Hand-over after my visit to the purchasing office of the state vocational training agency.

They are tendering for a six-axis industrial robot arm with a floor stand and a small air gripper, 300 sets a year, for college workshops. An outside inspector will measure every figure below.

**Work**
- 7 kg, centred 130 mm beyond the tool face. Nominal reach is 1,000 mm, second axis to wrist centre. It must hold that load outstretched for as long as a lesson lasts.
- Speeds from the floor up: at least 200, 200, 350, 350, 400 and 650°/s.
- Swing about the vertical axis: at least 310°.
- Repeatability: 0.05 mm.
- The gripper handles 0.4 kg blanks, 30 to 45 mm across.

**Room**
- Arm no wider than 340 mm, as it stands between benches, and no heavier than 70 kg without the stand.
- Second axis 900 to 1,150 mm above the floor. The stand's foot gets 500 × 750 mm.

**What it meets**
- Some colleges will use existing benches instead of the stand: four M12 threads on a 190 mm square, and two 8 mm dowel holes at (104, 68) and (−104, −68) mm from its centre.
- Tool face to ISO 9409-1-31.5-4-M5.
- The agency's control cabinet: single-phase 220 V, 2.8 kW, one cable with a size 16B hood. Air is at 5 bar.
- Ten signals and four air lines must be available on the forearm.
- The stand's front carries a 15 kg valve panel, centred 150 mm out, on pairs of M8 screws 96 mm apart, 190 and 440 mm above the floor.

**Conditions**
- Workshop dust and splashes, IP54. No loose cables or hoses between floor and forearm; a short hose to the tool is accepted.
- Students will run the three large axes into their ends at full speed and load. That may cost a wear part, never a housing.
- It must stay put when power fails, and know its position after ten weeks switched off.

**Design reasoning**

### What the outstretched arm asks

The payload's centre lies 1,000 + 90 + 130 = 1,220 mm from the second axis, so it alone asks 7 × 9.81 × 1.22 = 84 Nm. With the links' estimated masses the shoulder must hold about 214 Nm and the elbow 84 Nm. At the wrist the load asks 7 × 9.81 × 0.22 = 15 Nm, about 17 Nm with the wrist's own weight. A lesson has no time limit, so rated torques must cover these figures.

### Links inside 340 mm

The upper arm is 510 mm long. The wrist centre lies 487 mm along the forearm and 50 mm above the elbow axis, so √(487² + 50²) = 489.6 mm away. Together they reach 999.6 mm.

The width limit places the motors. A shoulder motor outside the cheek would end at 104 + 124 = 228 mm from the middle, and with 148 mm on the other side the arm would be 376 mm wide. It therefore lies inside the upper arm's hub, and its rear end reaches into the hollow sleeve that carries the second bearing. An elbow motor on its axis would end at 89 + 110 = 199 mm, which makes 347 mm with the shoulder's 148 mm. It lies across the beam, 190 mm back, and drives by belt.

### Gears without play, motors within 2.8 kW

A planetary gearbox with one arcminute of play moves a point at 1 m by 0.29 mm, six times the allowance. All six axes get strain wave reducers with crossed roller output bearings.

| Axis | Motor | Total ratio | Holding need | Rated torque | Speed |
|---|---|---|---|---|---|
| Waist | 750 W | 120 | none | 154 Nm | 240°/s |
| Shoulder | 1,000 W | 120 | 214 Nm | 278 Nm | 225°/s |
| Elbow | 400 W | 100 | 84 Nm | 90 Nm | 407°/s |
| Roll | 150 W | 80 | 17 Nm | 20.5 Nm | 389°/s |
| Bend | 150 W | 82 | 17 Nm | 20.9 Nm | 487.5°/s |
| Flange | 100 W | 50 | load's offset | 11.6 Nm | 765°/s |

The fastest motor is the elbow's, at 407 / 6 × 100 = 6,783 rpm of its 7,000. The waist needs torque only to accelerate: its 395 Nm peak on an estimated 19 kg m² reaches full speed in about 0.2 s. The flange can hold the load 11.6 / (7 × 9.81) = 0.17 m off its axis.

Shoulder, elbow and bend have a second bearing opposite the gear. One ring of each slides, because the gear already fixes the axis. The roll gear's own rollers carry 187 Nm against an estimated 165 Nm in work, so for work that axis needs none. A waist runaway asks more: 21 kN at 92 mm slows 19 kg m² at 102 rad/s², so the load alone puts 7 × 1.22 × 102 × 0.61 = 530 Nm on them. Every motor has a spring-applied brake and an absolute encoder.

### Ends that students will hit

At the waist, a pin on the turret runs in a groove. A dog with a buffer on each side in the pin's path would take 2 × (9 + 17)° plus 6° for the pin, leaving 302°. The buffers therefore lie below the groove. The pin passes over them into a slot in the hardened dog, and the swing becomes 350°.

The buffers are half-hard 1050 aluminium, 8 × 12 mm in section. Peak drive torque presses them with 395 / 0.092 / 96 = 45 MPa, under their yield point of about 85 MPa. A loaded runaway of about 170 J should upset one by 11 mm, with 21 kN. The dog's travel ends at 11.2 mm, and a drive still pushing adds up to 395 × 0.12 = 47 J. The elbow uses a 16 mm pin and the same kind of buffer, which yields 8 mm at 50 mm radius, about 9°. Counted from a level forearm on an upright upper arm, the forearm cover touches the beam at 67° at some rolls, and bent back the roll gear's housing meets it at about 209°. The elbow's range therefore ends at 56° and 198°. The buffer lies half a degree further on, so a runaway should stop at 56 + 0.5 + 9.2 = 65.7° and at 207.7°. The shoulder's beam meets rubber pads 20 mm thick, which should take 150 J in 9 mm. The three small axes are limited by the controller only.

### Lines through turning joints

Sixteen lines leave the base in one bundle, 27 mm across. It passes a 28 mm tube inside the hollow waist gear, goes up the right cheek and passes shoulder, elbow and roll through a hollow sleeve or gear. Under the covers of upper arm and forearm, belts lie on the left and cables on the right.

Grips, most of them rubber, hold the lines on both sides of each joint they pass, and a loop between them takes the twist. At the waist 518 mm is free, so half the swing gives 175 / 0.518 = 338° per metre. Signals and air end on the forearm's top, in a 12-pole socket and four air ports. Two of these feed the gripper through hoses clipped to the forearm cover.

### Housings for 300 arms a year

Eight housings are sand castings in A356-T6, with machined seats and 1.2° of draft. The upper arm milled from solid would start as a 654 × 159 × 160 mm block of 45 kg; die-casting tools for eight housings do not suit 300 a year. The beam's 7 mm wall sees about 4 MPa at the shoulder's peak torque and about 41 MPa in a runaway onto the front shoulder pad, so it is there for stiffness and pouring.

Where a joint's gear and bearing seats share a casting, they are finished in one set-up. Sleeves and forearm shaft are turned from C45. Motor plates are laser cut; those of waist and roll are aluminium, to lead heat into the housings. The six oval covers come in three sizes, so each size runs to 600 a year, and they are moulded in ABS on foam gaskets.

### Gripper

The bought gripper's 40 mm piston pulls with 603 N at 5 bar. On 13 mm pinions that is 7.8 Nm, or 6.8 Nm after friction, shared by two jaws: 3.4 / 0.087 = 39 N a finger. That is ten times the weight of a 0.4 kg blank. The pads are parallel at 50 mm and tilt by about 7° at 30 mm. A vee in each resists the pull of a fast swing.

### The stand

A 230 mm square tube with a 6 mm wall stands on a 430 × 660 × 20 mm plate, all welded S235. The worst tipping comes from a runaway onto the front shoulder pad: 150 J in 9 mm peaks near 33 kN, at 136 mm, so 4.5 kNm. I size for 5 kNm. Tipped the short way, the far pair of anchors pulls 5,000 / 0.395 = 12.7 kN.

Gussets stand only on the two long overhangs, where the anchors lie 180 mm from the tube; on the short ones they lie 65 mm away. The top plate is ground after welding. Threaded pads on the front take the valve panel.

Six lines come up from the floor: the cabinet's cable, the signals' lead and four air hoses. Cable ties hold them to three steel saddles on the column's back, 100, 240 and 380 mm above the floor, and suit any thickness of cable. The hood ends at 626 mm, and over the 246 mm between, the five thin lines are tied to the cabinet's cable.

### Order of assembly and service

1. Gear plate and waist ring go into the base. The turret follows with its gear, then pulley, motor and belt from below.
2. Upper arm, shoulder motor, sleeve and support go in from the right.
3. The elbow follows, then the forearm, which is built complete on the bench.
4. The harness is pulled in and clamped at mid travel. It parts at two connectors.
5. An M12 thread in the beam takes an eye bolt to lift the arm onto its stand, with the shoulder at 57° and the elbow at 55°. The eye would also lie over the centre of mass at 55° and 60°, but that is past the elbow's range. With the elbow at 55° the forearm's estimated 13 kg hang 20 mm further forward and shift the arm's centre by 20 × 13 / 59 = 4 mm; the shoulder's two degrees bring the eye over it.

The backup cells come out on a hatch in the rear panel. Elbow, roll and bend belts are reached through covers and lid. The waist belt is not: changing it means taking the arm off the stand, which I accept to keep the harness inside the gear.

### Verdicts

- **Payload held outstretched:** to be tested. Every rated torque exceeds its estimated need, but the elbow's by only 7%, which is less than the estimate's own error. Before release its need must be worked out from weighed parts; if it falls short, a 32-tooth gear pulley with a 520 mm belt gives 96 Nm at 382°/s.
- **Reach:** met as a nominal 1,000 mm; exactly 999.6 mm.
- **Speeds:** met on all six axes, most narrowly by the roll, 389°/s against 350. **Swing:** met, 350° against 310°.
- **Repeatability:** to be tested.
- **Gripper:** met by calculation; grip in a fast swing to be tested.
- **Width:** met, 297 mm over the shoulder covers.
- **Arm mass:** about 59 kg estimated; to be weighed.
- **Second axis height:** met on the stand, 1,044 mm. A bench top must lie 486 to 736 mm high, so the agency must be asked for its benches' heights.
- **Foot space:** met, 430 × 660 mm of 500 × 750. The cabinet's hood overhangs the plate by 64 mm, well above the floor.
- **Tool face, hood and panel threads:** met, four M5 on 31.5 mm, size 16B, and M8 pairs 96 mm apart at 190 and 440 mm. The 15 kg panel pulls its upper pair with only 15 × 9.81 × 150 / 250 = 88 N.
- **Bench:** the holes fit, but the hood reaches 4 mm below the robot's foot, so on a bench the robot's rear must stand at the edge; benches with threads further in are missed. There a spacer under the foot must lift hood and cable clear, its height to be worked out from the cable's bend and checked on each bench against the second axis's limit of 1,150 mm above the floor.
- **Supply:** motor ratings add up to 2,550 W. Losses in a hard cycle are to be tested against 2.8 kW. If they exceed the 250 W left, the controller must cap the axes' combined power.
- **Signals and air:** met, 12 cores and four lines, two of which the gripper uses when fitted. The signals need a lead of their own to the rear panel, though the cabinet is to have one cable. This stays open: the agency must offer an outlet for it, or the cores must join the 16B connector, which needs an insert with more poles for them.
- **Nothing loose up to the forearm:** met on the stand, where the column's saddles hold the six lines that would otherwise hang free between floor and rear panel. Missed on a bench, until the bench gets clips of its own for them. The gripper's two hoses are exposed from the forearm's top onward.
- **IP54:** seals, gaskets or sealant close the joints; to be tested.
- **End impacts:** not yet met. A waist or elbow hit costs a buffer. The elbow's should stop the forearm about 1.3° before its cover or the roll gear's housing meets the beam. Neither buffer has room for the drive's push, so both need more travel, the elbow's by ending its range earlier, and the roll gear needs a second bearing or a softer waist stop.
- **Power failure:** every motor has a brake; holding the full load is to be tested. **Ten weeks off:** met; six encoders at 10 µA use 0.1 Ah, a small part of two lithium cells.

The sealed reducers are builds to our drawing, so their ratings need the supplier's confirmation.

The model that follows doesn't yet have the bench spacer or the clips for the lines on a bench. They hold up only the colleges that use benches. It also lacks the buffers' added travel and the roll gear's second bearing or softer waist stop, which hold up every set.

design.py (build123d, millimetres) builds the pieces and their assembly, and ends with product, the parts list, where each made piece names the folder of its shop programs. Its other words: bodies: what moves as one, the first standing still; joins: how the copies of a body hold; joints: a tree, each at 0 in the pose drawn; couples: gears, screws, belts and cables; cables: drawn only; order: each copy with the way it comes from, and how far; show: about six seconds of the product at work; stands: false if it is held, hung or bolted down; mounted: what a wall, door or bench holds; yearly: how many are made in a year; spec: the ratings, loads, sizes and flows of such a product; drives: what moves each axis; tools: tool points with their payload; unit: two parts of one bought reducer or screw; tolerances: datums, sizes and fits that matter, by piece. Part 1 of 5:

FILE: design.py
"""Six-axis industrial arm, 7 kg and 1000 mm, with its pedestal and gripper."""

import math
from collections import namedtuple
from functools import cache

from build123d import *


# ---------------------------------------------------------------- axes and pose
PEDESTAL_H = 630
SHOULDER_Z = 414  # axis 2 above the robot's foot
UPPER_ARM = 510  # axis 2 to axis 3
OFFSET = 50  # axis 3 to axis 4
FOREARM = 487  # axis 3 to the wrist centre, along axis 4
FLANGE_X = 90  # wrist centre to the tool flange
LEAN = 30  # the upper arm, forward of upright
DROOP = 62  # the forearm, below level; the tool is level

# Each link has X along it and Y to the robot's left. Belts lie on the left, cables on the right.
BASE = Pos(0, 0, PEDESTAL_H)
ARM = Pos(0, 0, PEDESTAL_H + SHOULDER_Z) * Rot(0, LEAN - 90, 0)
ELBOW = Pos((ARM * Pos(UPPER_ARM, 0, 0)).position) * Rot(0, DROOP, 0)
FORE = ELBOW * Pos(FOREARM, 0, OFFSET)
WRIST = Pos(FORE.position)

DRAFT = 1.2  # of the sand castings, which are all drawn along Y
PLAY, WIDE_PLAY = 0.04, 0.12  # off a spigot's diameter: to 100, and over 200
LINE_PLAY = 0.02  # of the pilots that set a joint's gear and its second bearing in line; each pair of their seats is finished in one set-up
SEAT_PLAY = 0.06  # on the seats of the large gears
PRESS = 0.02  # off the hole of a dowel or of a bearing's fixed outer ring
JOURNAL = 0.01  # on the ground seat of a bearing's fixed inner ring
SLIDE, FLOAT = 0.02, 1  # each gear's crossed rollers fix its axis, so one ring of the bearing opposite slides: its play on the diameter, and its room lengthwise
BOND = 0.04  # on a seat whose ring is set in retaining compound
TIGHT = 0.06  # on the diameter of a pressed cable tube, bush or adapter
GASKET_T, GASKET_GAP = 1, 0.85  # rubber under metal plates
FOAM_T, FOAM_GAP = 2, 1.3  # foam under the moulded covers, which stand on pads of that height
ORING_GROOVE = (2.1, 1.15)  # for a 1.5 cord
PITCH = {3: 0.5, 4: 0.7, 5: 0.8, 6: 1, 8: 1.25, 12: 1.75}
CLEAR = {3: 3.4, 4: 4.5, 5: 5.5, 6: 6.6}
HEAD = {3: 5.5, 4: 7, 5: 8.5, 6: 10, 12: 18}
SINK = {3: 6, 4: 8, 5: 9.5, 6: 11}  # counterbores
CENTRE = [(0, 0)]


# ---------------------------------------------------------------- places and hole patterns
def way(side):
    """The unit vector of "+X", "-Y" and so on."""
    return Vector(*[float(side[0] + "1") * (axis == side[1]) for axis in "XYZ"])


def point(axis, level, across):
    """A point at that level on an axis; across are the other two coordinates, in the order x, y, z."""
    return Vector(*across[:"XYZ".index(axis)], level, *across["XYZ".index(axis):])


def stand(side, level, across=(0, 0), turn=0):
    """The place of a piece whose own Z points to that side."""
    x_dir = way("+Y" if side[1] == "X" else "+X")
    return Plane(point(side[1], level, across), x_dir, way(side)).location * Rot(0, 0, turn)


def polar(radius, angles, centre=(0, 0)):
    return [(centre[0] + radius * math.cos(math.radians(a)), centre[1] + radius * math.sin(math.radians(a))) for a in angles]


def bolt_circle(d, count, centre=(0, 0)):
    return polar(d / 2, [(k + 0.5) * 360 / count for k in range(count)], centre)


def corners(u, v, centre=(0, 0)):
    return [(centre[0] + i * u, centre[1] + j * v) for i, j in ((1, 1), (-1, 1), (-1, -1), (1, -1))]


class Holes(namedtuple("Holes", "kind side level points d depth through bore sink pitch", defaults=(False, 0, 0, 0))):
    """Like holes that enter a face at that level, from that side."""

    @property
    def floor(self):
        return self.level - self.depth * float(self.side[0] + "1")

    def at(self, lift=0):
        return [stand(self.side, self.level, p) * Pos(0, 0, lift) for p in self.points]


def tapped(side, level, points, m, depth, through=False, pitch=0):
    return Holes("tap", side, level, points, m, depth, through, pitch=pitch or PITCH[m])


def drilled(side, level, points, d, depth):
    return Holes("drill", side, level, points, d, depth, True)


def sunk(side, level, points, m, depth, sink):
    return Holes("drill", side, level, points, CLEAR[m], depth, True, SINK[m], sink)


def reamed(side, level, points, d, depth, through=False):
    return Holes("ream", side, level, points, d, depth, through)


def seat(side, level, d, depth, centre=(0, 0), lead=0.5, through=False):
    """A bored seat with a lead-in chamfer."""
    return Holes("seat", side, level, [centre], d, depth, through, sink=lead)


class Mark(namedtuple("Mark", "side level depth radius angle centre", defaults=[(0, 0)])):
    """A zero groove in a rim of that radius, cut from a face at that level; a joint is at zero where its two grooves line up."""

    floor = Holes.floor


def belt_centres(length, pitch, teeth, other_teeth):
    straight = length - pitch * (teeth + other_teeth) / 2
    return (straight + math.sqrt(straight**2 - 2 * (pitch * (teeth - other_teeth) / math.pi) ** 2)) / 4


# ---------------------------------------------------------------- bought drive units
# Short robot-type servo motors on the standard 40, 60 and 80 flanges, with the brake inside the case; general-purpose braked motors are longer
# The sockets, power and encoder, lie on a side, so far from the rear end, or at those places on the rear face.
Motor = namedtuple("Motor", "square corner length flange circle m angles pilot pilot_h shaft shaft_h key cap sockets at_rear", defaults=[(56, 32), False])
MOTOR_750 = Motor(80, 104, 112, 8, 90, 6, (45, 135, 225, 315), 70, 3, 19, 28, 6, 50)
MOTOR_1000 = MOTOR_750._replace(length=124, sockets=((-2, 10), (10, 10)), at_rear=True)
MOTOR_400 = Motor(60, 80, 110, 7, 70, 5, (45, 135, 225, 315), 50, 3, 14, 28, 5, 50, ((-10, 10), (2, 10)), True)
MOTOR_150 = Motor(40, 54, 94, 5, 46, 4, (135, 315), 30, 2.5, 8, 20, 3, 36)
MOTOR_100 = MOTOR_150._replace(length=86, key=0, sockets=(54, 36))
CAP_H = 22  # the encoder's cap
PLUG = {"power": (12, 9), "encoder": (10, 7)}
SOCKET_H, PLUG_IN, PLUG_H = 3, 5, 8
FLAT = 0.5  # on shafts without a key
SHAFT_END = {19: 6, 14: 5, 8: 3}  # the thread in a shaft's end

# Hat-type strain wave units: Z runs from the circular spline's face to the hat's.
# A sealed one has an input shaft of its own, over that span of Z, with a ball bearing and a seal or a blind cover at each end; the spline's lie in a hub
# that stands out by the boss. These are the builds that gear makers supply to robot makers' drawings, with their own pilots and shaft ends
Gear = namedtuple("Gear", "outer inner spline ring flex hat_circle spline_circle m shaft bore span hub boss", defaults=[0] * 5)
GEAR_32 = Gear(142, 115, 18, 24, 81, 132, 100, 5)
HOLLOW_32 = GEAR_32._replace(spline=24, ring=30, shaft=45, bore=36, span=(-19, 53.5), hub=70, boss=6)
GEAR_25 = Gear(110, 90, 18, 22, 63, 102, 77, 4, 14, 0, (-32, 36), 34, 8)
HOLLOW_20 = Gear(90, 75, 15, 25, 51, 84, 67, 3, 27, 21, (-23, 40), 50, 6)  # its rollers bear 187 N m; the loaded forearm asks 165 at most
GEAR_17 = Gear(80, 61, 17, 12, 43, 74, 54, 3, 15, 0, (-1.5, 41), 40, 5.5)
GEAR_SCREWS, INPUT_BEARING, INPUT_SEAL, HAT_PILOT_H = 12, 7, 4, 2
# The flat cup-type unit, size 17, of axis 6
CUP_D, CUP_FLANGE, CUP_BODY, CUP_H, CUP_PILOT, CUP_CIRCLE, CUP_OUT_CIRCLE, CUP_OUT_PILOT = 73, 7, 56, 20, 48, 65, 46, 20

Ring = namedtuple("Ring", "bore outer width")
SHOULDER_BEARING, SHOULDER_SEAL = Ring(100, 125, 13), Ring(120, 140, 7.5)
ELBOW_BEARING, ELBOW_SEAL = Ring(50, 72, 12), Ring(55, 72, 7)
BEND_BEARING = Ring(50, 65, 7)
WAIST_SEAL, ROLL_SEAL, NOSE_SEAL = Ring(142, 162, 9), Ring(75, 95, 5), Ring(40, 52, 5)

# Stock HTD pulleys to ISO 13050, bought with finished bore, keyway and threads
Tooth = namedtuple("Tooth", "pitch_line groove depth tip_round tooth height back width")  # the pulley's groove, then the belt
HTD = {5: Tooth(0.57, 3.2, 2.2, 0.45, 3.05, 2.06, 1.7, 15), 3: Tooth(0.38, 1.9, 1.28, 0.3, 1.78, 1.17, 1.2, 9)}
Pulley = namedtuple("Pulley", "pitch teeth width bore key set_screw on_flat", defaults=[False])  # the set screw bears on the key, or on a flat opposite
PULLEY_24 = Pulley(5, 24, 18, MOTOR_750.shaft, MOTOR_750.key, (4, 4))
PULLEY_24B = Pulley(5, 24, 18, MOTOR_400.shaft, MOTOR_400.key, (4, 6))
PULLEY_36 = Pulley(5, 36, 19, 33, 0, None)
PULLEY_30 = Pulley(5, 30, 18, MOTOR_400.shaft, MOTOR_400.key, (4, 10))
PULLEY_25 = Pulley(3, 25, 11.5, MOTOR_150.shaft, MOTOR_150.key, (3, 5))
PULLEY_40 = Pulley(3, 40, 11.5, HOLLOW_20.shaft, 3, (3, 4), True)
PULLEY_40B = PULLEY_40._replace(bore=GEAR_17.shaft, key=5, on_flat=False)
PULLEY_RIM = 1.5  # one flange each, on opposite sides of a belt
PULLEY_36_SEAT = seat("-Z", 0, HOLLOW_32.shaft, 3)
PULLEY_36_HOLES = drilled("+Z", PULLEY_36.width, bolt_circle(41, 6), CLEAR[3], PULLEY_36.width - PULLEY_36_SEAT.depth)

# ---------------------------------------------------------------- covers
Cover = namedtuple("Cover", "radius length height rise edge bevel m screws")
COVER_WALL, WELL_WALL, WELL_FLOOR, COVER_DRAFT, COVER_PAD = 2.5, 1.8, 3, 1.5, {3: 6.4, 4: 7.5}
COVER_HOLE = {3: 3.6, 4: CLEAR[4]}  # ISO 273 coarse in the long forearm cover, for the scatter of its shrinkage
SHOULDER_COVER = Cover(78, 47, 43, 5, 9, (66, 55), 4, [(-70, 0), (23.5, 70), (117, 0), (23.5, -70)])
ELBOW_COVER = Cover(62, 190, 23, 4, 7, (50, 42), 4, [(-55.5, 0), (95, 55.5), (245.5, 0), (95, -55.5)])
FORE_COVER = Cover(45, 282, 16, 3.5, 5, (35, 28), 3, [(-39.5, 0), (52, 39.5), (247, 39.5), (247, -39.5), (52, -39.5)])

# ---------------------------------------------------------------- pedestal
SKIM = 0.4  # ground off the top plate after welding
FOOT_PLATE, TOP_PLATE = (430, 660, 20), (300, 300, 15 - SKIM)
FOOT_PLATE_R, TOP_PLATE_R = 10, 8
PLATE_EDGE = 1  # the chamfer on their open edges
COLUMN, COLUMN_WALL, COLUMN_R = 230, 6, 12
COLUMN_H = PEDESTAL_H - FOOT_PLATE[2] - TOP_PLATE[2]
ANCHORS, VENT_D = drilled("+Z", FOOT_PLATE[2], corners(180, 295), 18, FOOT_PLATE[2]), 30
GUSSET, GUSSET_TIP, GUSSET_X = (155, 200, 12), 12, 92
PAD, PAD_LEVELS = (160, 56, 10), (190, 440)
PAD_THREADS = tapped("+Z", PAD[2], [(-48, 0), (48, 0)], 8, PAD[2], True)

# ---------------------------------------------------------------- base, from its foot
FOOT, FOOT_T, BOLT_SEAT = 230, 25, 21
BASE_R, BASE_H, BASE_WALL = 114, 206, 8
BOX_X, BOX_HALF, BOX_Z = -161, 80, (20, 205)
BOLT_AT, BOLT_ROOM = 95, 13
BASE_BOLTS = drilled("-Z", 0, corners(BOLT_AT, BOLT_AT), 14, FOOT_T)
BASE_DOWELS = reamed("-Z", 0, [(104, 68), (-104, -68)], 8 - PRESS, 11)
TOP_THREADS = tapped("+Z", TOP_PLATE[2], BASE_BOLTS.points, 12, TOP_PLATE[2], True)
TOP_DOWELS = reamed("+Z", TOP_PLATE[2], BASE_DOWELS.points, 8, TOP_PLATE[2], True)
BOTTOM_SEAT, BOTTOM_OPEN, BOTTOM_LEDGE, BOTTOM_T = seat("-Z", 0, 220, 6), 198, 19, 2
BOTTOM_THREADS = tapped("-Z", BOTTOM_SEAT.floor, bolt_circle(208, 8), 4, 8.5)
PLATE_SEAT, PLATE_LEDGE, LEDGE_OPEN, LEDGE_GAP = seat("+Z", BASE_H, 204, 50, lead=1), 16, 168, 64
PLATE_THREADS = tapped("+Z", PLATE_SEAT.floor, polar(91, (20, 55, 90, 125, -125, -90, -55, -20)), 6, PLATE_LEDGE, True)
RING_THREADS = tapped("+Z", BASE_H, bolt_circle(217, 6), 4, 9)
# These dowels share the waist stop's blow, so their holes are reamed through ring and base together, and the two stay a pair.
RING_DOWELS = reamed("+Z", BASE_H, polar(108.5, range(10, 360, 60)), 6 - PRESS, 8)
PANEL, PANEL_Z, PANEL_OPEN = (156, 180, 5), 112.5, (128, 164)
PANEL_X = BOX_X - GASKET_GAP
PANEL_THREADS = tapped("-X", BOX_X, [*corners(71, 82, (0, PANEL_Z)), *corners(71, 28, (0, PANEL_Z))], 4, 8)
TYPE_PLATE, TYPE_PLATE_Z = (94, 52, 0.8), 107
MARK_W, MARK_DEPTH, MARK_H = 3, 1.5, 8  # the zero grooves
BASE_MARK = Mark("+Z", BASE_H, MARK_H, BASE_R, 0)

# The connector panel, in the base's y and z
SOCKET_Z, SOCKET_CUT = 58, (84, 35)  # for a bulkhead housing of size 16B
SOCKET_THREADS = tapped("-Z", 0, corners(103 / 2, 32 / 2, (0, SOCKET_Z)), 4, PANEL[2], True)
AIR_INLETS = tapped("-Z", 0, [(y, 92) for y in (8, 24, 40, 56)], 10, PANEL[2], True, 1)
USER_INLET = tapped("-Z", 0, [(-12, 92)], 12, PANEL[2], True, 1)
EARTH_THREADS = tapped("+Z", PANEL[2], [(-36, 82), (-56, 94)], 4, PANEL[2], True)
BOARD, BOARD_AT, BOARD_LIFT = (60, 72, 1.6), (32, 146), 8
BOARD_HOLES = corners(BOARD[0] / 2 - 4, BOARD[1] / 2 - 4)
BOARD_THREADS = tapped("+Z", PANEL[2], corners(*BOARD_HOLES[0], BOARD_AT), 3, PANEL[2], True)
BOARD_ENCODERS = [(x - 4.5 * row, 12 * row - 20) for row in range(3) for x in (21, 0)]  # staggered, so that the leads hang side by side
BOARD_TRUNK, BOARD_CELLS, HEADER_H = (6, -31), [(-24, 18), (-24, -8)], 6
CELL, CELL_PITCH, CELLS_AT = (18.5, 50.5), 26, (-34, 151)
SADDLE, SADDLE_T, SADDLE_FOOT, SADDLE_W, SADDLE_SPAN = (54, 26), 1.5, 15, 14, 38
LINE_LEVELS = (100, 240, 380)  # above the floor, of the saddles on the column's back, to which the supply lines are tied
LINE_THREADS = tapped("-X", -COLUMN / 2, [(s * SADDLE_SPAN, z - FOOT_PLATE[2]) for z in LINE_LEVELS for s in (1, -1)], 4, COLUMN_WALL, True)
CUSHION_T, CUSHION_SQUEEZE, BUNG_SQUEEZE, SLIT, CLAMP_SLOT = 8, 1.5, 1, 1, 17  # the rubbers that grip the harness, and the way into their plates
HATCH, HATCH_OPEN = (64, 98, 5), [(54, 60), (18, 89)]  # the cells and their saddle come out with it
HATCH_THREADS = tapped("-Z", 0, corners(25, 41, CELLS_AT), 4, PANEL[2], True)
CELL_THREADS = tapped("+Z", HATCH[2], [(CELLS_AT[0], CELLS_AT[1] + s * SADDLE_SPAN) for s in (1, -1)], 4, HATCH[2], True)
# The harness's two in-line connectors lie along X, with the socket behind the plug, on two feet.
COUPLER, COUPLER_AXIS, COUPLER_FOOT, COUPLER_IN = (18, 36, 18), SADDLE[1] / 2, 6, 8  # each half's length, width and height
COUPLER_EARS = [(-6, 22), (-6, -22)]
BRACKET, BRACKET_T, BRACKET_AT, COUPLER_OUT = (18, 52, 54), 2.5, (-62, 60), 54  # foot, width and leg; its heel; from the panel to the mating face
BRACKET_HOLES = drilled("+Z", BRACKET_T, [(13, 7), (13, -7)], CLEAR[4], BRACKET_T)
BRACKET_THREADS = tapped("+Z", PANEL[2], [(BRACKET_AT[0] + u, BRACKET_AT[1] + v) for u, v in BRACKET_HOLES.points], 4, PANEL[2], True)
BASE_COUPLER_THREADS = tapped("+X", BRACKET_T, [(v, COUPLER_OUT + u) for u, v in COUPLER_EARS], 3, BRACKET_T, True)

# Axis 1 drive
GEAR_PLATE_T, GEAR_PLATE_WEB = 15, 12
WAIST_GEAR_Z = PLATE_SEAT.floor + GEAR_PLATE_WEB
WAIST_BELT = 280
WAIST_MOTOR = (-belt_centres(WAIST_BELT, 5, PULLEY_24.teeth, PULLEY_36.teeth), 0)
WAIST_PULLEY_Z = WAIST_GEAR_Z + HOLLOW_32.span[0] + PULLEY_36_SEAT.depth
WAIST_POST, WAIST_BLOCK, WAIST_PLATE_T, WAIST_PLATE_X = 25, (52, 18), 10, (-116, -24.5)  # plate and blocks are aluminium and lead the motor's heat into the base
WAIST_MOTOR_Z = PLATE_SEAT.floor - WAIST_POST - WAIST_PLATE_T
WAIST_BLOCKS = [(-52, 52), (-52, -52)]
BLOCK_THREADS = tapped("+Z", WAIST_POST, [(15, 0), (-15, 0)], 6, WAIST_POST, True)
WAIST_POSTS = drilled("-Z", 0, [(x + u, y) for x, y in WAIST_BLOCKS for u, _ in BLOCK_THREADS.points], CLEAR[6], GEAR_PLATE_T)
# Disc springs under four shoulder screws press the motor plate on its blocks with 600 N each, so two jack screws tension the belt from the panel's opening.
SHOULDER_SCREW, DISC_SPRING, DISCS = (8, 16, 11), (8.2, 16, 0.9, 1.25), 4  # ISO 7379: shoulder, its length, thread; DIN 2093 A16: bore, outside, thickness, free height
TENSION_BAR, JACK_LENGTH = (112, 20, 8), 50
BAR_THREADS = tapped("-X", WAIST_PLATE_X[0], [(y, WAIST_PLATE_T / 2) for y in (22, -22)], 5, 10)
JACK_THREADS = tapped("-Z", 0, [(y, WAIST_PLATE_T + 4) for y in (49, -49)], 5, TENSION_BAR[2], True)
PLATE_EARTH = tapped("-Z", 0, [(70, 0)], 4, 8)
GUIDE_POST, GUIDE_T, GUIDE_BORE, WAIST_TUBE_BORE = 60, CUSHION_T, 36, 28
GUIDE_POSTS = tapped("-Z", 0, [(45, 56), (45, -56)], 5, GEAR_PLATE_T, True)
GEAR_PLATE_HOLES = [drilled("+Z", GEAR_PLATE_T, PLATE_THREADS.points, CLEAR[6], GEAR_PLATE_T),
                    drilled("-Z", 0, bolt_circle(GEAR_32.spline_circle, GEAR_SCREWS), CLEAR[5], GEAR_PLATE_WEB)]
WAIST_RING_D, WAIST_RING_H, WAIST_RING_SPIGOT = 232, 11, 12
WAIST_RING_HOLES = sunk("+Z", WAIST_RING_H, RING_THREADS.points, 4, WAIST_RING_H, 5)
WAIST_RING_DOWELS = reamed("+Z", WAIST_RING_H, RING_DOWELS.points, 6, WAIST_RING_H, True)

# The axis 1 stop. The turret's pin runs round a track and meets a hardened dog, which lies between two buffers of soft aluminium.
# They bear the drive's peak torque unharmed. A runaway at full speed and load upsets one by 11 mm, with 21 kN, just before the dog reaches its pocket's end; it is then renewed.
WAIST_RANGE, WAIST_STOP_R, STOP_D, STOP_LENGTH, STOP_GROOVE, STOP_BUSH, STOP_BOSS = 175, 92, 10, 30, 11, (24, 23), 38
BUFFER_T, BUFFER_PLAY = 12, 0.4  # the play is on a buffer's width
DOG_HALF, DOG_TRAVEL, WAIST_BUFFER_ARC = 9, 7, 17  # degrees
DOG_PLAY, DOG_CORNER = 0.4, 3.2
Groove = namedtuple("Groove", "radius start end depth width", defaults=[STOP_GROOVE])
WAIST_GROOVE = Groove(WAIST_STOP_R, -170, 170, 7)
WAIST_POCKET = Groove(WAIST_STOP_R, 180 - DOG_HALF - DOG_TRAVEL, 180 + DOG_HALF + DOG_TRAVEL, WAIST_GROOVE.depth + BUFFER_T, 16)
WAIST_SLOT = Groove(WAIST_STOP_R, 180 - DOG_HALF - WAIST_BUFFER_ARC, 180 + DOG_HALF + WAIST_BUFFER_ARC, WAIST_POCKET.depth, 8.4)
DOG_H = WAIST_POCKET.depth + 0.5  # the turret's underside keeps it in
DOG_SLOTS = [Groove(WAIST_STOP_R, *ends, DOG_H - BUFFER_T) for ends in ((WAIST_RANGE - 2 * DOG_HALF, WAIST_RANGE), (-WAIST_RANGE, 2 * DOG_HALF - WAIST_RANGE))]

# ---------------------------------------------------------------- turret and shoulder support, from the robot's foot
TURRET_Z, SKIRT_Z, DECK_Z, DECK_REAR, DECK_FRONT = 218, 243, 290, -55, 50
CHEEK_R, CHEEK_IN, CHEEK_BOSS, CHEEK_OUT = 80, 72, 65, 104
FLARE_Z, FLARE_R = 300, 74  # the cheeks' edges sweep out to the skirt
SHOULDER = (0, SHOULDER_Z)
TURRET_FLOOR, JOINT_Z, JOINT_WALL, JOINT_WINDOW = 234, 240, 14, (76, 36, 263)  # window: width, height, z
CHANNEL_Y, CHANNEL_TOP, CHEEK_WINDOW = (76.5, 97), 338, (56, 30, 325)
TURRET_SEAT = seat("-Z", TURRET_Z, GEAR_32.outer + SEAT_PLAY, 4)
TUBE_SEAT = seat("-Z", TURRET_SEAT.floor, 54, 2, lead=0)  # the gear traps the cable tube's flange in it
TURRET_BORE = seat("-Z", TUBE_SEAT.floor, 38, TURRET_FLOOR - TUBE_SEAT.floor, through=True)
TURRET_THREADS = tapped("-Z", TURRET_SEAT.floor, bolt_circle(GEAR_32.hat_circle, GEAR_SCREWS), 5, 14)
WAIST_STOP = seat("-Z", TURRET_Z, *STOP_BUSH, (WAIST_STOP_R, 0))
BUSH_BORE = reamed("+Z", 0, CENTRE, STOP_D - PRESS, STOP_BUSH[1], True)
TURRET_MARK = Mark("-Z", TURRET_Z, MARK_H, BASE_R, 0)
CHEEK_SEAT = seat("-Y", CHEEK_BOSS, GEAR_32.outer + SEAT_PLAY, 27, SHOULDER, 1)
CHEEK_THREADS = tapped("-Y", CHEEK_SEAT.floor, bolt_circle(GEAR_32.hat_circle, GEAR_SCREWS, SHOULDER), 5, CHEEK_OUT - CHEEK_SEAT.floor, True)
GREASE_PORT = tapped("+Y", CHEEK_OUT, [SHOULDER], 12, CHEEK_OUT - CHEEK_SEAT.floor, True, 1.5)  # also the way to the cam's screw
JOINT_THREADS = tapped("-Y", -CHEEK_IN, [(50, 274), (-50, 274), (-70, 254), (70, 254)], 6, JOINT_WALL, True)
# Each of the two supports centres itself on its bearing before it is screwed up, and is only clocked by one dowel, in a slot that points to the axis.
JOINT_DOWEL, DOWEL_TRAVEL = reamed("-Y", -CHEEK_IN, [(50, 252)], 6 - PRESS, 8), 2
JOINT_GRIP, JOINT_SEAM = 8, 1.2  # the seam under the support's cast edge
SHOULDER_SCREWS = [(z, SHOULDER_Z - x) for x, z in SHOULDER_COVER.screws]
LEFT_CHEEK_THREADS = tapped("+Y", CHEEK_OUT, SHOULDER_SCREWS, 4, 7.5)
RIGHT_CHEEK_THREADS = tapped("-Y", -CHEEK_OUT, SHOULDER_SCREWS, 4, 7.5)
CHEEK_CLAMP_THREADS = tapped("-Y", -CHEEK_OUT, [(x, CHEEK_WINDOW[2]) for x in (36, -36)], 4, CHEEK_OUT - CHANNEL_Y[1], True)
SUPPORT_HOLES = sunk("-Y", -BASE_R, JOINT_THREADS.points, 6, BASE_R - CHEEK_IN, BASE_R - CHEEK_IN - JOINT_GRIP)
SUPPORT_SLOT = reamed("+Y", -CHEEK_IN, JOINT_DOWEL.points, 6, 9)
SUPPORT_EARTH = tapped("-Y", -CHEEK_OUT, [(60, 356)], 4, 7.5)
SUPPORT_RECESS = seat("+Y", -CHEEK_BOSS, 149, 7.5, SHOULDER)
SUPPORT_SEAL_SEAT = seat("+Y", SUPPORT_RECESS.floor, SHOULDER_SEAL.outer, SHOULDER_SEAL.width + 0.5, SHOULDER)
SUPPORT_SEAT = seat("+Y", SUPPORT_SEAL_SEAT.floor, SHOULDER_BEARING.outer + BOND, 20.5, SHOULDER, 1)
SUPPORT_BORE = seat("+Y", SUPPORT_SEAT.floor, 118, CHEEK_OUT + SUPPORT_SEAT.floor, SHOULDER, 0, True)
SUPPORT_MARK = Mark("+Y", -CHEEK_BOSS, 6, CHEEK_R - 2, 180, SHOULDER)

# ---------------------------------------------------------------- upper arm and elbow support, from axis 2
HUB_HALF, BEAM_R, BEAM_HALF, BEAM_EDGE, BEAM_WALL = 63, 58.5, 61, 7, 7
POD_R, POD_OUT, POD_RIM, POD_FLOOR, POD_EDGE = 64, 96, 6, 70, 3
BEAM_END = UPPER_ARM - ELBOW_COVER.length
KNEE, TIP = (BEAM_END, 0), (UPPER_ARM, 0)  # the two ends of the pods
HUB_ROOM, HUB_WALL = 144, 12
HUB_SEAT = seat("+Y", HUB_HALF, 143, 18)
HUB_LEFT_BORE = seat("+Y", HUB_SEAT.floor, 116, HUB_WALL, through=True)
HUB_THREADS = tapped("+Y", HUB_SEAT.floor, bolt_circle(129, 12), 5, HUB_WALL, True)
HUB_RIGHT_BORE = seat("-Y", -HUB_HALF, 120, HUB_WALL, through=True)
SLEEVE_THREADS = tapped("-Y", -HUB_HALF, bolt_circle(130, 8), 4, HUB_WALL, True)
HUB_MARK = Mark("-Y", -HUB_HALF, MARK_H, CHEEK_R - 1.5, 90)
POD_RECESS = seat("-Y", BEAM_HALF, 112, 6, TIP)
POD_SEAT = seat("-Y", POD_RECESS.floor, GEAR_25.inner, 13, TIP)
POD_WALL, POD_PAD = 9, 84
POD_BORE = seat("-Y", POD_SEAT.floor, 36, POD_WALL, TIP, 0, True)
POD_FACE = seat("+Y", POD_OUT, 94, POD_OUT - POD_BORE.floor, TIP, 0)
POD_HOLES = drilled("+Y", POD_FACE.floor, bolt_circle(GEAR_25.spline_circle, GEAR_SCREWS, TIP), CLEAR[4], POD_WALL)
ELBOW_POSTS = tapped("+Y", POD_PAD, corners(24, 41, KNEE), 5, 11)
ELBOW_PADS = Holes("seat", "+Y", POD_OUT, ELBOW_POSTS.points, 18, POD_OUT - POD_PAD)
ELBOW_MOTOR_OPEN, ELBOW_PLATE_T, ELBOW_BELT_Y = (78, 64), 5, 95
ELBOW_BELT = 2 * ELBOW_COVER.length + PULLEY_30.pitch * (PULLEY_24B.teeth + PULLEY_30.teeth) // 2
KNEE_OPEN, KNEE_WALL = 70, 14
KNEE_CUT, KNEE_TURN, KNEE_ROUND = 15, 66, 25  # off the front of the beam's end, between the pods, where the folded forearm rolls past
KNEE_THREADS = tapped("-Y", -BEAM_HALF, polar(46, (20, 110, 155, -155, -110, -20), KNEE), 6, KNEE_WALL, True)
KNEE_DOWEL = reamed("-Y", -BEAM_HALF, polar(46, [180], KNEE), 6 - PRESS, 9)
# For a swivel eye bolt, over the centre of mass with the shoulder at 57 and the elbow at 55 degrees
LIFT_SEAT = seat("+Z", BEAM_R, 32, 2, (190, 0))  # spot face for its collar
LIFT_THREAD = tapped("+Z", LIFT_SEAT.floor, LIFT_SEAT.points, 12, 18, True)
POD_SCREWS = [(BEAM_END + x, z) for x, z in ELBOW_COVER.screws]
LEFT_POD_THREADS = tapped("+Y", POD_OUT, POD_SCREWS, 4, 8)
RIGHT_POD_THREADS = tapped("-Y", -POD_OUT, POD_SCREWS, 4, 8)
STRUT_HOLES = sunk("-Y", -POD_FLOOR, KNEE_THREADS.points, 6, POD_FLOOR - BEAM_HALF, 2.5)
STRUT_SLOT = reamed("+Y", -BEAM_HALF, KNEE_DOWEL.points, 6, POD_FLOOR - BEAM_HALF + 0.5)
STRUT_SEAT = seat("+Y", -BEAM_HALF, ELBOW_BEARING.outer - PRESS, 19.5, TIP, 1)
STRUT_BORE = seat("+Y", STRUT_SEAT.floor, 64, 4, TIP, 0, True)
STRUT_MARK = Mark("+Y", -BEAM_HALF, MARK_H, POD_R - 1.5, 90, TIP)
STRUT_BOSS, STRUT_SADDLE_X, STRUT_COUPLER = 84, BEAM_END + 92, (BEAM_END + 60, 0)
STRUT_COUPLER_THREADS = tapped("-Y", -POD_FLOOR, [(STRUT_COUPLER[0] + u, STRUT_COUPLER[1] + v) for u, v in COUPLER_EARS], 3, POD_FLOOR - BEAM_HALF, True)
STRUT_SADDLE_THREADS = tapped("-Y", -POD_FLOOR, [(STRUT_SADDLE_X, s * SADDLE_SPAN) for s in (1, -1)], 4, POD_FLOOR - BEAM_HALF, True)
SHOULDER_RANGE, ELBOW_RANGE = (-97, 126), (-198, 56)  # positive is forward and down; the forearm's unit meets the beam at 67 and at about -209

# The stops of axes 2 and 3. The beam meets a pad of 90 Shore A on the turret, which takes a runaway's 150 J in 9 mm.
# The elbow's pin meets a buffer of soft aluminium, which 120 J upset by 8 mm, with 20 kN, before the pin reaches its groove's end.
OVERRUN = 0.5  # degrees past a range
SHOULDER_PAD, SHOULDER_PAD_Y, SHOULDER_PAD_AT, HORN_H = (42, 48, 20), 32, (79, 136), 70  # the pads' places are rear and front, along the beam
PAD_POCKET, PAD_FLOOR, PAD_PROP = (54, 60), 8, (62, 26)  # the front pad has room to bulge; a rib props its floor, from that x and so wide
ELBOW_STOP_R, ELBOW_PIN, ELBOW_PIN_BOSS, ELBOW_BUFFER_T, STOP_RIB = 50, (16, 50), 28, 8, 76
ELBOW_CRUSH, ELBOW_BUFFER_ARC = 10, 23.5  # degrees
ELBOW_ENDS = (-180 - ELBOW_RANGE[1] - OVERRUN, -180 - ELBOW_RANGE[0] + OVERRUN)
ELBOW_STOP_PAST = math.degrees(math.asin(ELBOW_PIN[0] / 2 / ELBOW_STOP_R)) + ELBOW_BUFFER_ARC
ELBOW_GROOVE = Groove(ELBOW_STOP_R, ELBOW_ENDS[0] - ELBOW_CRUSH, ELBOW_ENDS[1] + ELBOW_CRUSH, 11, ELBOW_PIN[0] + 1)
ELBOW_SLOT = Groove(ELBOW_STOP_R, ELBOW_ENDS[0] - ELBOW_STOP_PAST, ELBOW_ENDS[1] + ELBOW_STOP_PAST, ELBOW_GROOVE.depth, 13)

# Axis 2 drive
ADAPTER_WEB, ADAPTER_H = 16, 21
SHOULDER_GEAR_Y = CHEEK_SEAT.floor - GEAR_32.ring - GEAR_32.spline
SHOULDER_MOTOR_Y = SHOULDER_GEAR_Y - ADAPTER_WEB
ADAPTER_STEP = HUB_SEAT.floor - SHOULDER_MOTOR_Y
ADAPTER_HOLES = [drilled("+Z", ADAPTER_H, HUB_THREADS.points, CLEAR[5], ADAPTER_H - ADAPTER_STEP),
                 sunk("-Z", 0, polar(GEAR_32.spline_circle / 2, range(0, 360, 30)), 5, ADAPTER_WEB, 5.5)]
ADAPTER_THREADS = tapped("-Z", 0, polar(MOTOR_1000.circle / 2, MOTOR_1000.angles), 6, 9.5)  # blind, so that no grease passes
SHOULDER_SLEEVE_T, SHOULDER_SLEEVE_BORE, SHOULDER_SLEEVE_ROOM = 8, 88, HUB_RIGHT_BORE.d - 4
CLAMP_D, CLAMP_BORE, CLAMP_X, CLAMP_LANES_X = 104, 52, 15, 29  # the harness's clamp on the sleeve's mouth: where its bung and the bundle lie along the arm
SHOULDER_SLEEVE_HOLES = sunk("+Z", SHOULDER_SLEEVE_T, SLEEVE_THREADS.points, 4, SHOULDER_SLEEVE_T, 4.5)

# ---------------------------------------------------------------- elbow housing and axis 4 gear housing, from axis 3
ELBOW_HUB_R, ELBOW_HUB_HALF, ELBOW_HALF, ELBOW_EDGE, ELBOW_WALL = 63, 59, 58, 8, 4
ELBOW_REAR, ELBOW_FRONT, ELBOW_Z, ELBOW_BROW = -58, 70, (-8, 108), (-8, 89)  # brow: x where the top slopes, z at the rear
ROLL = (0, OFFSET)
ELBOW_SEAT, ELBOW_WEB = seat("+Y", ELBOW_HUB_HALF, GEAR_25.outer, 19, lead=1), 10
WEB_BORE = seat("+Y", ELBOW_SEAT.floor, 50, ELBOW_WEB, lead=0, through=True)  # the way to bore the sleeve's pilot from the gear's side
ELBOW_THREADS = tapped("+Y", ELBOW_SEAT.floor, bolt_circle(GEAR_25.hat_circle, GEAR_SCREWS), 4, ELBOW_WEB, True)
ELBOW_RECESS = seat("-Y", -ELBOW_HUB_HALF, 76, 6)
SLEEVE_BORE = 42
ELBOW_BORE = seat("-Y", ELBOW_RECESS.floor, 48, CUSHION_T, through=True)
ELBOW_SLEEVE_THREADS = tapped("-Y", ELBOW_RECESS.floor, bolt_circle(65, 6), 4, ELBOW_BORE.depth, True)
ELBOW_SLEEVE_T = 7
ELBOW_SLEEVE_HOLES = sunk("+Z", ELBOW_SLEEVE_T, ELBOW_SLEEVE_THREADS.points, 4, ELBOW_SLEEVE_T, 4.5)
ELBOW_STOP = reamed("-Y", -ELBOW_HUB_HALF, [(0, -ELBOW_STOP_R)], ELBOW_PIN[0] - PRESS, ELBOW_PIN[1] - 12)
ELBOW_MARK = Mark("-Y", -ELBOW_HUB_HALF, MARK_H, ELBOW_HUB_R - 1.5, 180)
LID, LID_Z, LID_OPEN, LID_WALL, LID_FOOT = (98, 59, 2), 58, (76, 52), 9, 28
LID_THREADS = tapped("-X", ELBOW_REAR, corners(44, 22, (0, LID_Z)), 3, 6)
FRONT_THREADS = tapped("+X", ELBOW_FRONT, corners(44, 50, ROLL), 5, 11)  # above and below the forearm, so that a straight driver passes it
FRONT_DOWELS = reamed("+X", ELBOW_FRONT, [(28, 0), (-28, 0)], 5 - PRESS, 8)
FRONT_BOSS_H = 17
CASE_FRONT, CASE_Z, CASE_R, CASE_CHAMFER, COLLAR_D, COLLAR_FRONT = 117, (-7, 107), 8, 3, 102, 128
CASE_SEAT = seat("+X", COLLAR_FRONT, ROLL_SEAL.outer, ROLL_SEAL.width, ROLL)
CASE_ROOM = seat("+X", CASE_SEAT.floor, HOLLOW_20.outer + 2, 36, ROLL, 0)
CASE_PILOT = seat("+X", CASE_ROOM.floor, HOLLOW_20.inner, 10, ROLL)
CASE_BORE = seat("+X", CASE_PILOT.floor, HOLLOW_20.hub + 1, CASE_PILOT.floor - ELBOW_FRONT, ROLL, 0, True)
CASE_FLANGE, CASE_RELIEF = 10, (24, 20, 6.5)  # the screws' heads lie open in its corners
CASE_HOLES = drilled("+X", ELBOW_FRONT + CASE_FLANGE, FRONT_THREADS.points, CLEAR[5], CASE_FLANGE)
CASE_GEAR_HOLES = sunk("-X", ELBOW_FRONT, bolt_circle(HOLLOW_20.spline_circle, GEAR_SCREWS, ROLL), 3, CASE_BORE.depth, 3.2)
CASE_DOWEL, CASE_SLOT = [reamed("-X", ELBOW_FRONT, [p], 5, 7) for p in FRONT_DOWELS.points]  # a hole locates it, and a slot that points to the hole clocks it
COLLAR_MARK = Mark("+X", COLLAR_FRONT, MARK_H, COLLAR_D / 2, 90, ROLL)

# Axis 4 drive
ROLL_BELT, ROLL_BELT_ANGLE, ROLL_PULLEY_X = 168, 156, 65.5
ROLL_POST, ROLL_POST_D, ROLL_PLATE_T = 17.5, 16, 5  # aluminium, set in thermal paste, to lead the motor's heat into the gear housing
ROLL_CENTRES = belt_centres(ROLL_BELT, 3, PULLEY_25.teeth, PULLEY_40.teeth)
ROLL_MOTOR = polar(ROLL_CENTRES, [ROLL_BELT_ANGLE], ROLL)[0]
ROLL_MOTOR_X = ELBOW_FRONT - ROLL_POST - ROLL_PLATE_T
ROLL_EARS = [(30, 17), (1, -29)]  # a straight driver reaches both screws through the lid's opening
ROLL_POSTS = tapped("-X", ELBOW_FRONT, [(ROLL_MOTOR[0] + u, ROLL_MOTOR[1] + v) for u, v in ROLL_EARS], 4, CASE_BORE.depth, True)
SHAFT_X = CASE_PILOT.floor + HOLLOW_20.spline + HOLLOW_20.ring
SHAFT_H, SHAFT_FLANGE, SHAFT_WALL, SHAFT_ROOM, SHAFT_HOLE, SHAFT_SPIGOT = 15, 5, 7.5, 61, 26, 68
ROLL_TUBE_BORE, ROLL_TUBE_LENGTH, ROLL_TUBE_MOUTHS = 17.5, 71.5, (1, 3)  # both mouths are rounded
SHAFT_RECESS = (36, 2)  # the forearm traps the cable tube's flange in it
SHAFT_THREADS = tapped("-Z", 0, bolt_circle(HOLLOW_20.hat_circle, GEAR_SCREWS), 3, SHAFT_FLANGE, True)

# ---------------------------------------------------------------- forearm, from the wrist centre
FORE_R, FORE_HALF, FORE_REAR, FORE_WALL = 46, 55, -FORE_COVER.length - 46, 6
FORK_HALF, FORK_ROOT, ROOT_R = 38, -62, 28
NECK_D, NECK_X, NECK_WALL, NECK_OPEN = 80, SHAFT_X + SHAFT_H - 3 - FOREARM, 17, 28
FORE_FLOOR, FORE_RIM, FORE_WINDOW = 45, 5.5, (-277, -99, 60)  # window: from, to, height
NECK_SEAT = seat("-X", NECK_X, SHAFT_SPIGOT, 3)
NECK_BORE = seat("-X", NECK_SEAT.floor, NECK_OPEN + 4, NECK_WALL - NECK_SEAT.depth, lead=0, through=True)
NECK_MARK = Mark("-X", NECK_X, MARK_H, NECK_D / 2, 90)
FORK_MARK = Mark("+Z", FORE_R, 2.5, 0, 90, (0, -FORK_HALF - 3))
NECK_THREADS = tapped("-X", NECK_SEAT.floor, bolt_circle(50, 8), 5, NECK_WALL - NECK_SEAT.depth, True)
SHAFT_HOLES = drilled("+Z", SHAFT_H, NECK_THREADS.points, CLEAR[5], SHAFT_WALL)
FORK_SEAT = seat("+Y", FORE_HALF, GEAR_17.outer, GEAR_17.ring - 1)
FORK_BORE = seat("+Y", FORK_SEAT.floor, 66, FORK_SEAT.floor - FORK_HALF, through=True)
FORK_THREADS = tapped("+Y", FORK_SEAT.floor, bolt_circle(GEAR_17.hat_circle, GEAR_SCREWS), 3, FORK_BORE.depth, True)
FORK_RECESS = seat("-Y", -FORE_HALF, FORK_SEAT.d, FORK_SEAT.depth)
FORK_PILOT = seat("-Y", FORK_RECESS.floor, FORK_BORE.d, FORK_BORE.depth, through=True)
FORK_SLEEVE_THREADS = tapped("-Y", FORK_RECESS.floor, polar(36.5, range(0, 360, 60)), 3, FORK_BORE.depth, True)
WRIST_SLEEVE_T = 4
WRIST_SLEEVE_HOLES = drilled("-Z", -WRIST_SLEEVE_T, FORK_SLEEVE_THREADS.points, CLEAR[3], WRIST_SLEEVE_T)
FORE_SCREWS = [(x - FORE_COVER.length, z) for x, z in FORE_COVER.screws]
LEFT_FORE_THREADS = tapped("+Y", FORE_HALF, FORE_SCREWS, 3, 7)
RIGHT_FORE_THREADS = tapped("-Y", -FORE_HALF, FORE_SCREWS, 3, 7)
BEND_BELT, BEND_PAD, BEND_PLATE_T, BEND_PULLEY_Y, BEND_MOTOR_OPEN = 339, 48, 4, 56.5, (58, 44)
BEND_MOTOR = (-belt_centres(BEND_BELT, 3, PULLEY_25.teeth, PULLEY_40.teeth), 0)
BEND_POSTS = tapped("+Y", BEND_PAD, [(BEND_MOTOR[0], 28), (BEND_MOTOR[0], -28)], 4, 7)
PORT_Z, PORT_WALL, PORT_PAD = 44, 10, (-259, 44, 60)  # pad: x, length, width
USER_OUTLET = tapped("+Z", PORT_Z, [(PORT_PAD[0] - 9, 0)], 12, PORT_WALL, True, 1)
AIR_OUTLETS = tapped("+Z", PORT_Z, [(PORT_PAD[0] + 10, y) for y in (-21, -7, 7, 21)], 10, PORT_WALL, True, 1)
OUTLET_HEAD, OUTLET_TAIL = 4, 17
OUTLET_THREAD = tapped("+Z", OUTLET_HEAD, CENTRE, 5, 6)
CLIP_THREAD = tapped("-Y", -FORE_FLOOR, [(-85, 14)], 4, 7, True)
BUNDLE_CLIP = (17, 15.7, 2.5, 12, 1.6)  # reach, bore as squeezed, lined band, width, tabs
BUNDLE_THREAD = tapped("-Y", FORE_FLOOR - FORE_WALL - 1, [(-202, -BUNDLE_CLIP[0])], 4, FORE_WALL + 1, True)

# ---------------------------------------------------------------- wrist, from its centre
WRIST_R, WRIST_HALF, WRIST_NOSE, WRIST_FRONT = 43.5, 36.5, 72, 44
WRIST_REAR, TAIL = -47, (62, 54)
WRIST_ROOM, WRIST_ROOM_Y, WRIST_CHANNEL = 66, (-24.5, 21.5), 44
WRIST_SEAT = seat("+Y", WRIST_HALF, GEAR_17.inner + 0.5, 9.5)
WRIST_HUB = seat("+Y", WRIST_SEAT.floor, GEAR_17.hub, GEAR_17.boss, through=True)
WRIST_BEARING_SEAT = seat("-Y", -WRIST_HALF, BEND_BEARING.outer + SLIDE, BEND_BEARING.width + 1.5)
WRIST_BORE = seat("-Y", WRIST_BEARING_SEAT.floor, 62, 3.5, lead=0, through=True)
WRIST_HOLES = Holes("drill", "-Y", WRIST_ROOM_Y[1], bolt_circle(GEAR_17.spline_circle, GEAR_SCREWS), CLEAR[3], WRIST_SEAT.floor - WRIST_ROOM_Y[1], True, 6.5, 2)
WRIST_PILOT = seat("+X", WRIST_FRONT, 58, 5)
WRIST_MARK = Mark("-Y", -WRIST_HALF, MARK_H, WRIST_R - 1, 90)
WRIST_THREADS = tapped("+X", WRIST_FRONT, bolt_circle(CUP_CIRCLE, 8), 3, 7)
WRIST_CAP, TAIL_OPEN = (56, 48, 2), 40
CAP_THREADS = tapped("-X", WRIST_REAR, corners(23, 19), 3, 6)
MOUNT_H, MOUNT_STEP = 8, 4  # the axis 6 motor's adapter
MOUNT_HOLES = drilled("+Z", MOUNT_H, WRIST_THREADS.points, CLEAR[3], MOUNT_H)
MOUNT_THREADS = tapped("-Z", -MOUNT_STEP, polar(MOTOR_100.circle / 2, MOTOR_100.angles), 4, 6)
CUP_X = WRIST_FRONT + MOUNT_H
SPIGOT_OUT = 6.5  # of the tool flange, past the nose
NOSE_H = FLANGE_X - SPIGOT_OUT - CUP_X - CUP_FLANGE
NOSE_HOLES = sunk("+Z", NOSE_H, WRIST_THREADS.points, 3, NOSE_H, NOSE_H - 14)
NOSE_MARK = Mark("+Z", NOSE_H, MARK_H, CUP_D / 2, 90)
# Tool flange to ISO 9409-1-31.5-4-M5
FLANGE_H, FLANGE_COLLAR, FLANGE_SPIGOT, FLANGE_RECESS, FLANGE_CIRCLE = FLANGE_X - CUP_X - CUP_H, 3, 40, 20, 31.5
FLANGE_HOLES = drilled("-Z", 0, bolt_circle(CUP_OUT_CIRCLE, 8), CLEAR[3], FLANGE_COLLAR)
FLANGE_THREADS = tapped("+Z", FLANGE_H, bolt_circle(FLANGE_CIRCLE, 4), 5, 9)
FLANGE_DOWEL = reamed("+Z", FLANGE_H, [(0, FLANGE_CIRCLE / 2)], 5 - PRESS, 5)

# ---------------------------------------------------------------- gripper, from its foot
HAND_D, HAND_PLATE, HAND_PILOT, HAND_FOOT = 59, 10, 16, 4
HAND_HOLES = sunk("+Z", HAND_PLATE, FLANGE_THREADS.points, 5, HAND_PLATE, 5.5)
HAND_SLOT = reamed("-Z", 0, FLANGE_DOWEL.points, 5, 6)  # the spigot centres the adapter, so the dowel only clocks it, in a radial slot
HAND_MARK = Mark("-Z", 0, 3.5, HAND_D / 2, NOSE_MARK.angle)
HAND_THREADS = tapped("+Z", HAND_PLATE, bolt_circle(52, 4), 3, HAND_PLATE, True)
HAND = WRIST * Pos(FLANGE_X + HAND_PLATE, 0, 0)
HAND_BODY, HAND_FORK = (39, 46), (34, 26, 50)  # the cylinder's length and diameter; the jaws' fork
JAW_AT, JAW_HUB, JAW_TOP, JAW_END, JAW_T = (53, 18), 13, 18, 87, 12
JAW_RANGE = (-14, 45)
HAND_PORTS = tapped("+Y", 28, [(9.5, 0), (33.5, 0)], 5, 5)
FINGER = [(68, JAW_TOP), (88, JAW_TOP), (91, 29), (104, 35), (128, 31), (150, 31), (150, 36), (116, 43), (86, 46), (70, 42), (64, 28)]
FINGER_PAD, FINGER_PAD_X, PAD_VEE = (20, 6, JAW_T), 140, (12, 3)  # the vee holds a part against the pull of a fast swing
JAW_THREADS = tapped("+Z", JAW_TOP, [(73, 0), (82.5, 0)], 4, 8)
FINGER_HOLES = sunk("+Z", 46, JAW_THREADS.points, 4, 46 - JAW_TOP, 18)

# ---------------------------------------------------------------- the harness's section
POWER_D, ENCODER_D, AIR_D, SIGNAL_D, EARTH_D = (6.5, 6.5, 5.5, 4.5, 4.5, 4.5), 4, 4, 4.5, 3  # thin-walled FEP cores in a low-friction sleeve, as in hollow wrists
Lane = namedtuple("Lane", "u v d")
RING = polar(5.6, (-138, -90, -42, 3, 46.5, 90, 133.5, 177))  # eight lines round a ninth go on to the forearm; those beside them end at the motors of axes 2 to 4
POWER_LANES = {axis: Lane(*at, POWER_D[axis - 1]) for axis, at in enumerate([(-10, -3), (10.5, 0), (8.6, -5), RING[0], RING[2]], 2)}
ENCODER_LANES = {axis: Lane(*at, ENCODER_D) for axis, at in enumerate([(-10.5, 2.5), (8.5, 4.6), (-7.7, 5.4), RING[7], RING[3]], 2)}
AIR_LANES = [Lane(*at, AIR_D) for at in (RING[6], RING[5], (0, 0), RING[4])]
USER_LANE, EARTH_LANE = Lane(*RING[1], SIGNAL_D), Lane(-7, -6.8, EARTH_D)


# ================================================================ features
def barrel(axis, start, end, d, points=CENTRE, mode=Mode.ADD, draft=0):
    """Round bosses or holes; with draft they are d across at start and narrow toward end."""
    side, length = ("+" if end > start else "-") + axis, abs(end - start)
    tip = d / 2 - length * math.tan(math.radians(draft))
    shape = Solid.make_cone(d / 2, tip, length) if draft else Solid.make_cylinder(d / 2, length)
    add([stand(side, start, p) * shape for p in points], mode=mode)


def block(x, y, z, mode=Mode.ADD):
    add(Pos(min(x), min(y), min(z)) * Solid.make_box(*(abs(b - a) for a, b in (x, y, z))), mode=mode)


def prism(axis, start, end, outline, mode=Mode.ADD, draft=0, edge=0):
    """An outline, drawn in the two coordinates across an axis, extruded along it; edge rounds the far end."""
    with BuildPart() as straight:
        extrude(outline, abs(end - start), dir=(0, 0, 1), taper=draft)
        if edge:
            fillet(straight.edges().group_by(Axis.Z)[-1], edge)
    solid = straight.part if (end > start) != (axis == "Y") else straight.part.mirror(Plane.XY)
    add(stand("-Y" if axis == "Y" else "+" + axis, start) * solid, mode=mode)


def slab(outline, half, edge=0, mode=Mode.ADD):
    """A side view, widest on the parting plane y = 0 and drafted to both sides."""
    with BuildPart() as both:
        prism("Y", 0, half, outline, draft=DRAFT, edge=edge)
        mirror(about=Plane.XZ)
    add(both.part, mode=mode)


def shape(points, radius=0):
    with BuildSketch() as sketch:
        Polygon(*points, align=None)
        if radius:
            fillet(sketch.vertices(), radius)
    return sketch.sketch


def oblong(width, height, radius=0, centre=(0, 0)):
    return shape(corners(width / 2, height / 2, centre), radius)


def stadium(start, end, radius):
    with BuildSketch() as sketch:
        with Locations(((start + end) / 2, 0)):
            SlotCenterToCenter(end - start, 2 * radius)
    return sketch.sketch


def disc(radius, centre=(0, 0)):
    with BuildSketch() as sketch:
        with Locations(centre):
            Circle(radius)
    return sketch.sketch


def blend(builder, radius, hollow=False, where=lambda p: True):
    """Fillets a casting's sharp inside corners, which are the outside corners of a hollow."""
    part, sides, edges = builder.part, {}, []
    for face in part.faces():
        for edge in face.edges():
            sides.setdefault(edge, []).append(face)
    for edge, faces in sides.items():
        if len(faces) == 2 and where(edge @ 0.5):
            a, b = [face.normal_at(edge @ 0.5) for face in faces]
            if a.get_angle(b) > 35 and part.is_inside(edge @ 0.5 + (a - b).normalized() * 0.05) != hollow:
                edges.append(edge)
    fillet(edges, radius)


def puck(axis, start, end, d, radius, centre=(0, 0), mode=Mode.ADD):
    """A round hollow with both its edges rounded."""
    with BuildPart() as hollow:
        barrel(axis, start, end, d, [centre])
        fillet(hollow.edges().filter_by(GeomType.CIRCLE), radius)
    add(hollow.part, mode=mode)


def pocket_outline(cover, start, rim, boss):
    """Inside the rim that a cover sits on, and round the bosses of its screws."""
    with BuildSketch() as outline:
        add(stadium(0, cover.length, cover.radius - rim))
        with Locations(cover.screws):
            Circle(boss / 2, mode=Mode.SUBTRACT)
        fillet([v for v in outline.vertices() if min((Vector(v) - Vector(p)).length for p in cover.screws) < boss], 5)
    return Pos(start, 0) * outline.sketch


def turned(profile, mode=Mode.ADD):
    """Revolves (radius, z) points about Z."""
    revolve(Plane.XZ * shape(profile), Axis.Z, mode=mode)


def hole_profile(holes):
    r, depth = holes.d / 2, holes.depth + holes.through
    if holes.kind == "seat":
        return [(r + holes.sink, 0), (r, -holes.sink), (r, -depth), (0, -depth)][not holes.sink:]
    mouth = [(holes.bore / 2, 0), (holes.bore / 2, -holes.sink), (r, -holes.sink)] if holes.bore else [(r, 0)]
    if holes.through:
        return [*mouth, (r, -depth), (0, -depth)]
    core, more = ((holes.d - holes.pitch) / 2, 3 * holes.pitch) if holes.kind == "tap" else (r - 0.1, 1)
    return [*mouth, (r, -depth), (core, -depth), (core, -depth - more), (0, -depth - more - core * math.tan(math.radians(20)))]


def drill(*patterns):
    for holes in patterns:
        with BuildPart() as tool:
            above = 0 if holes.kind == "seat" else 1
            profile = hole_profile(holes)
            turned([(0, above), (profile[0][0], above), *profile[not above:]])
        add([place * tool.part for place in holes.at()], mode=Mode.SUBTRACT)
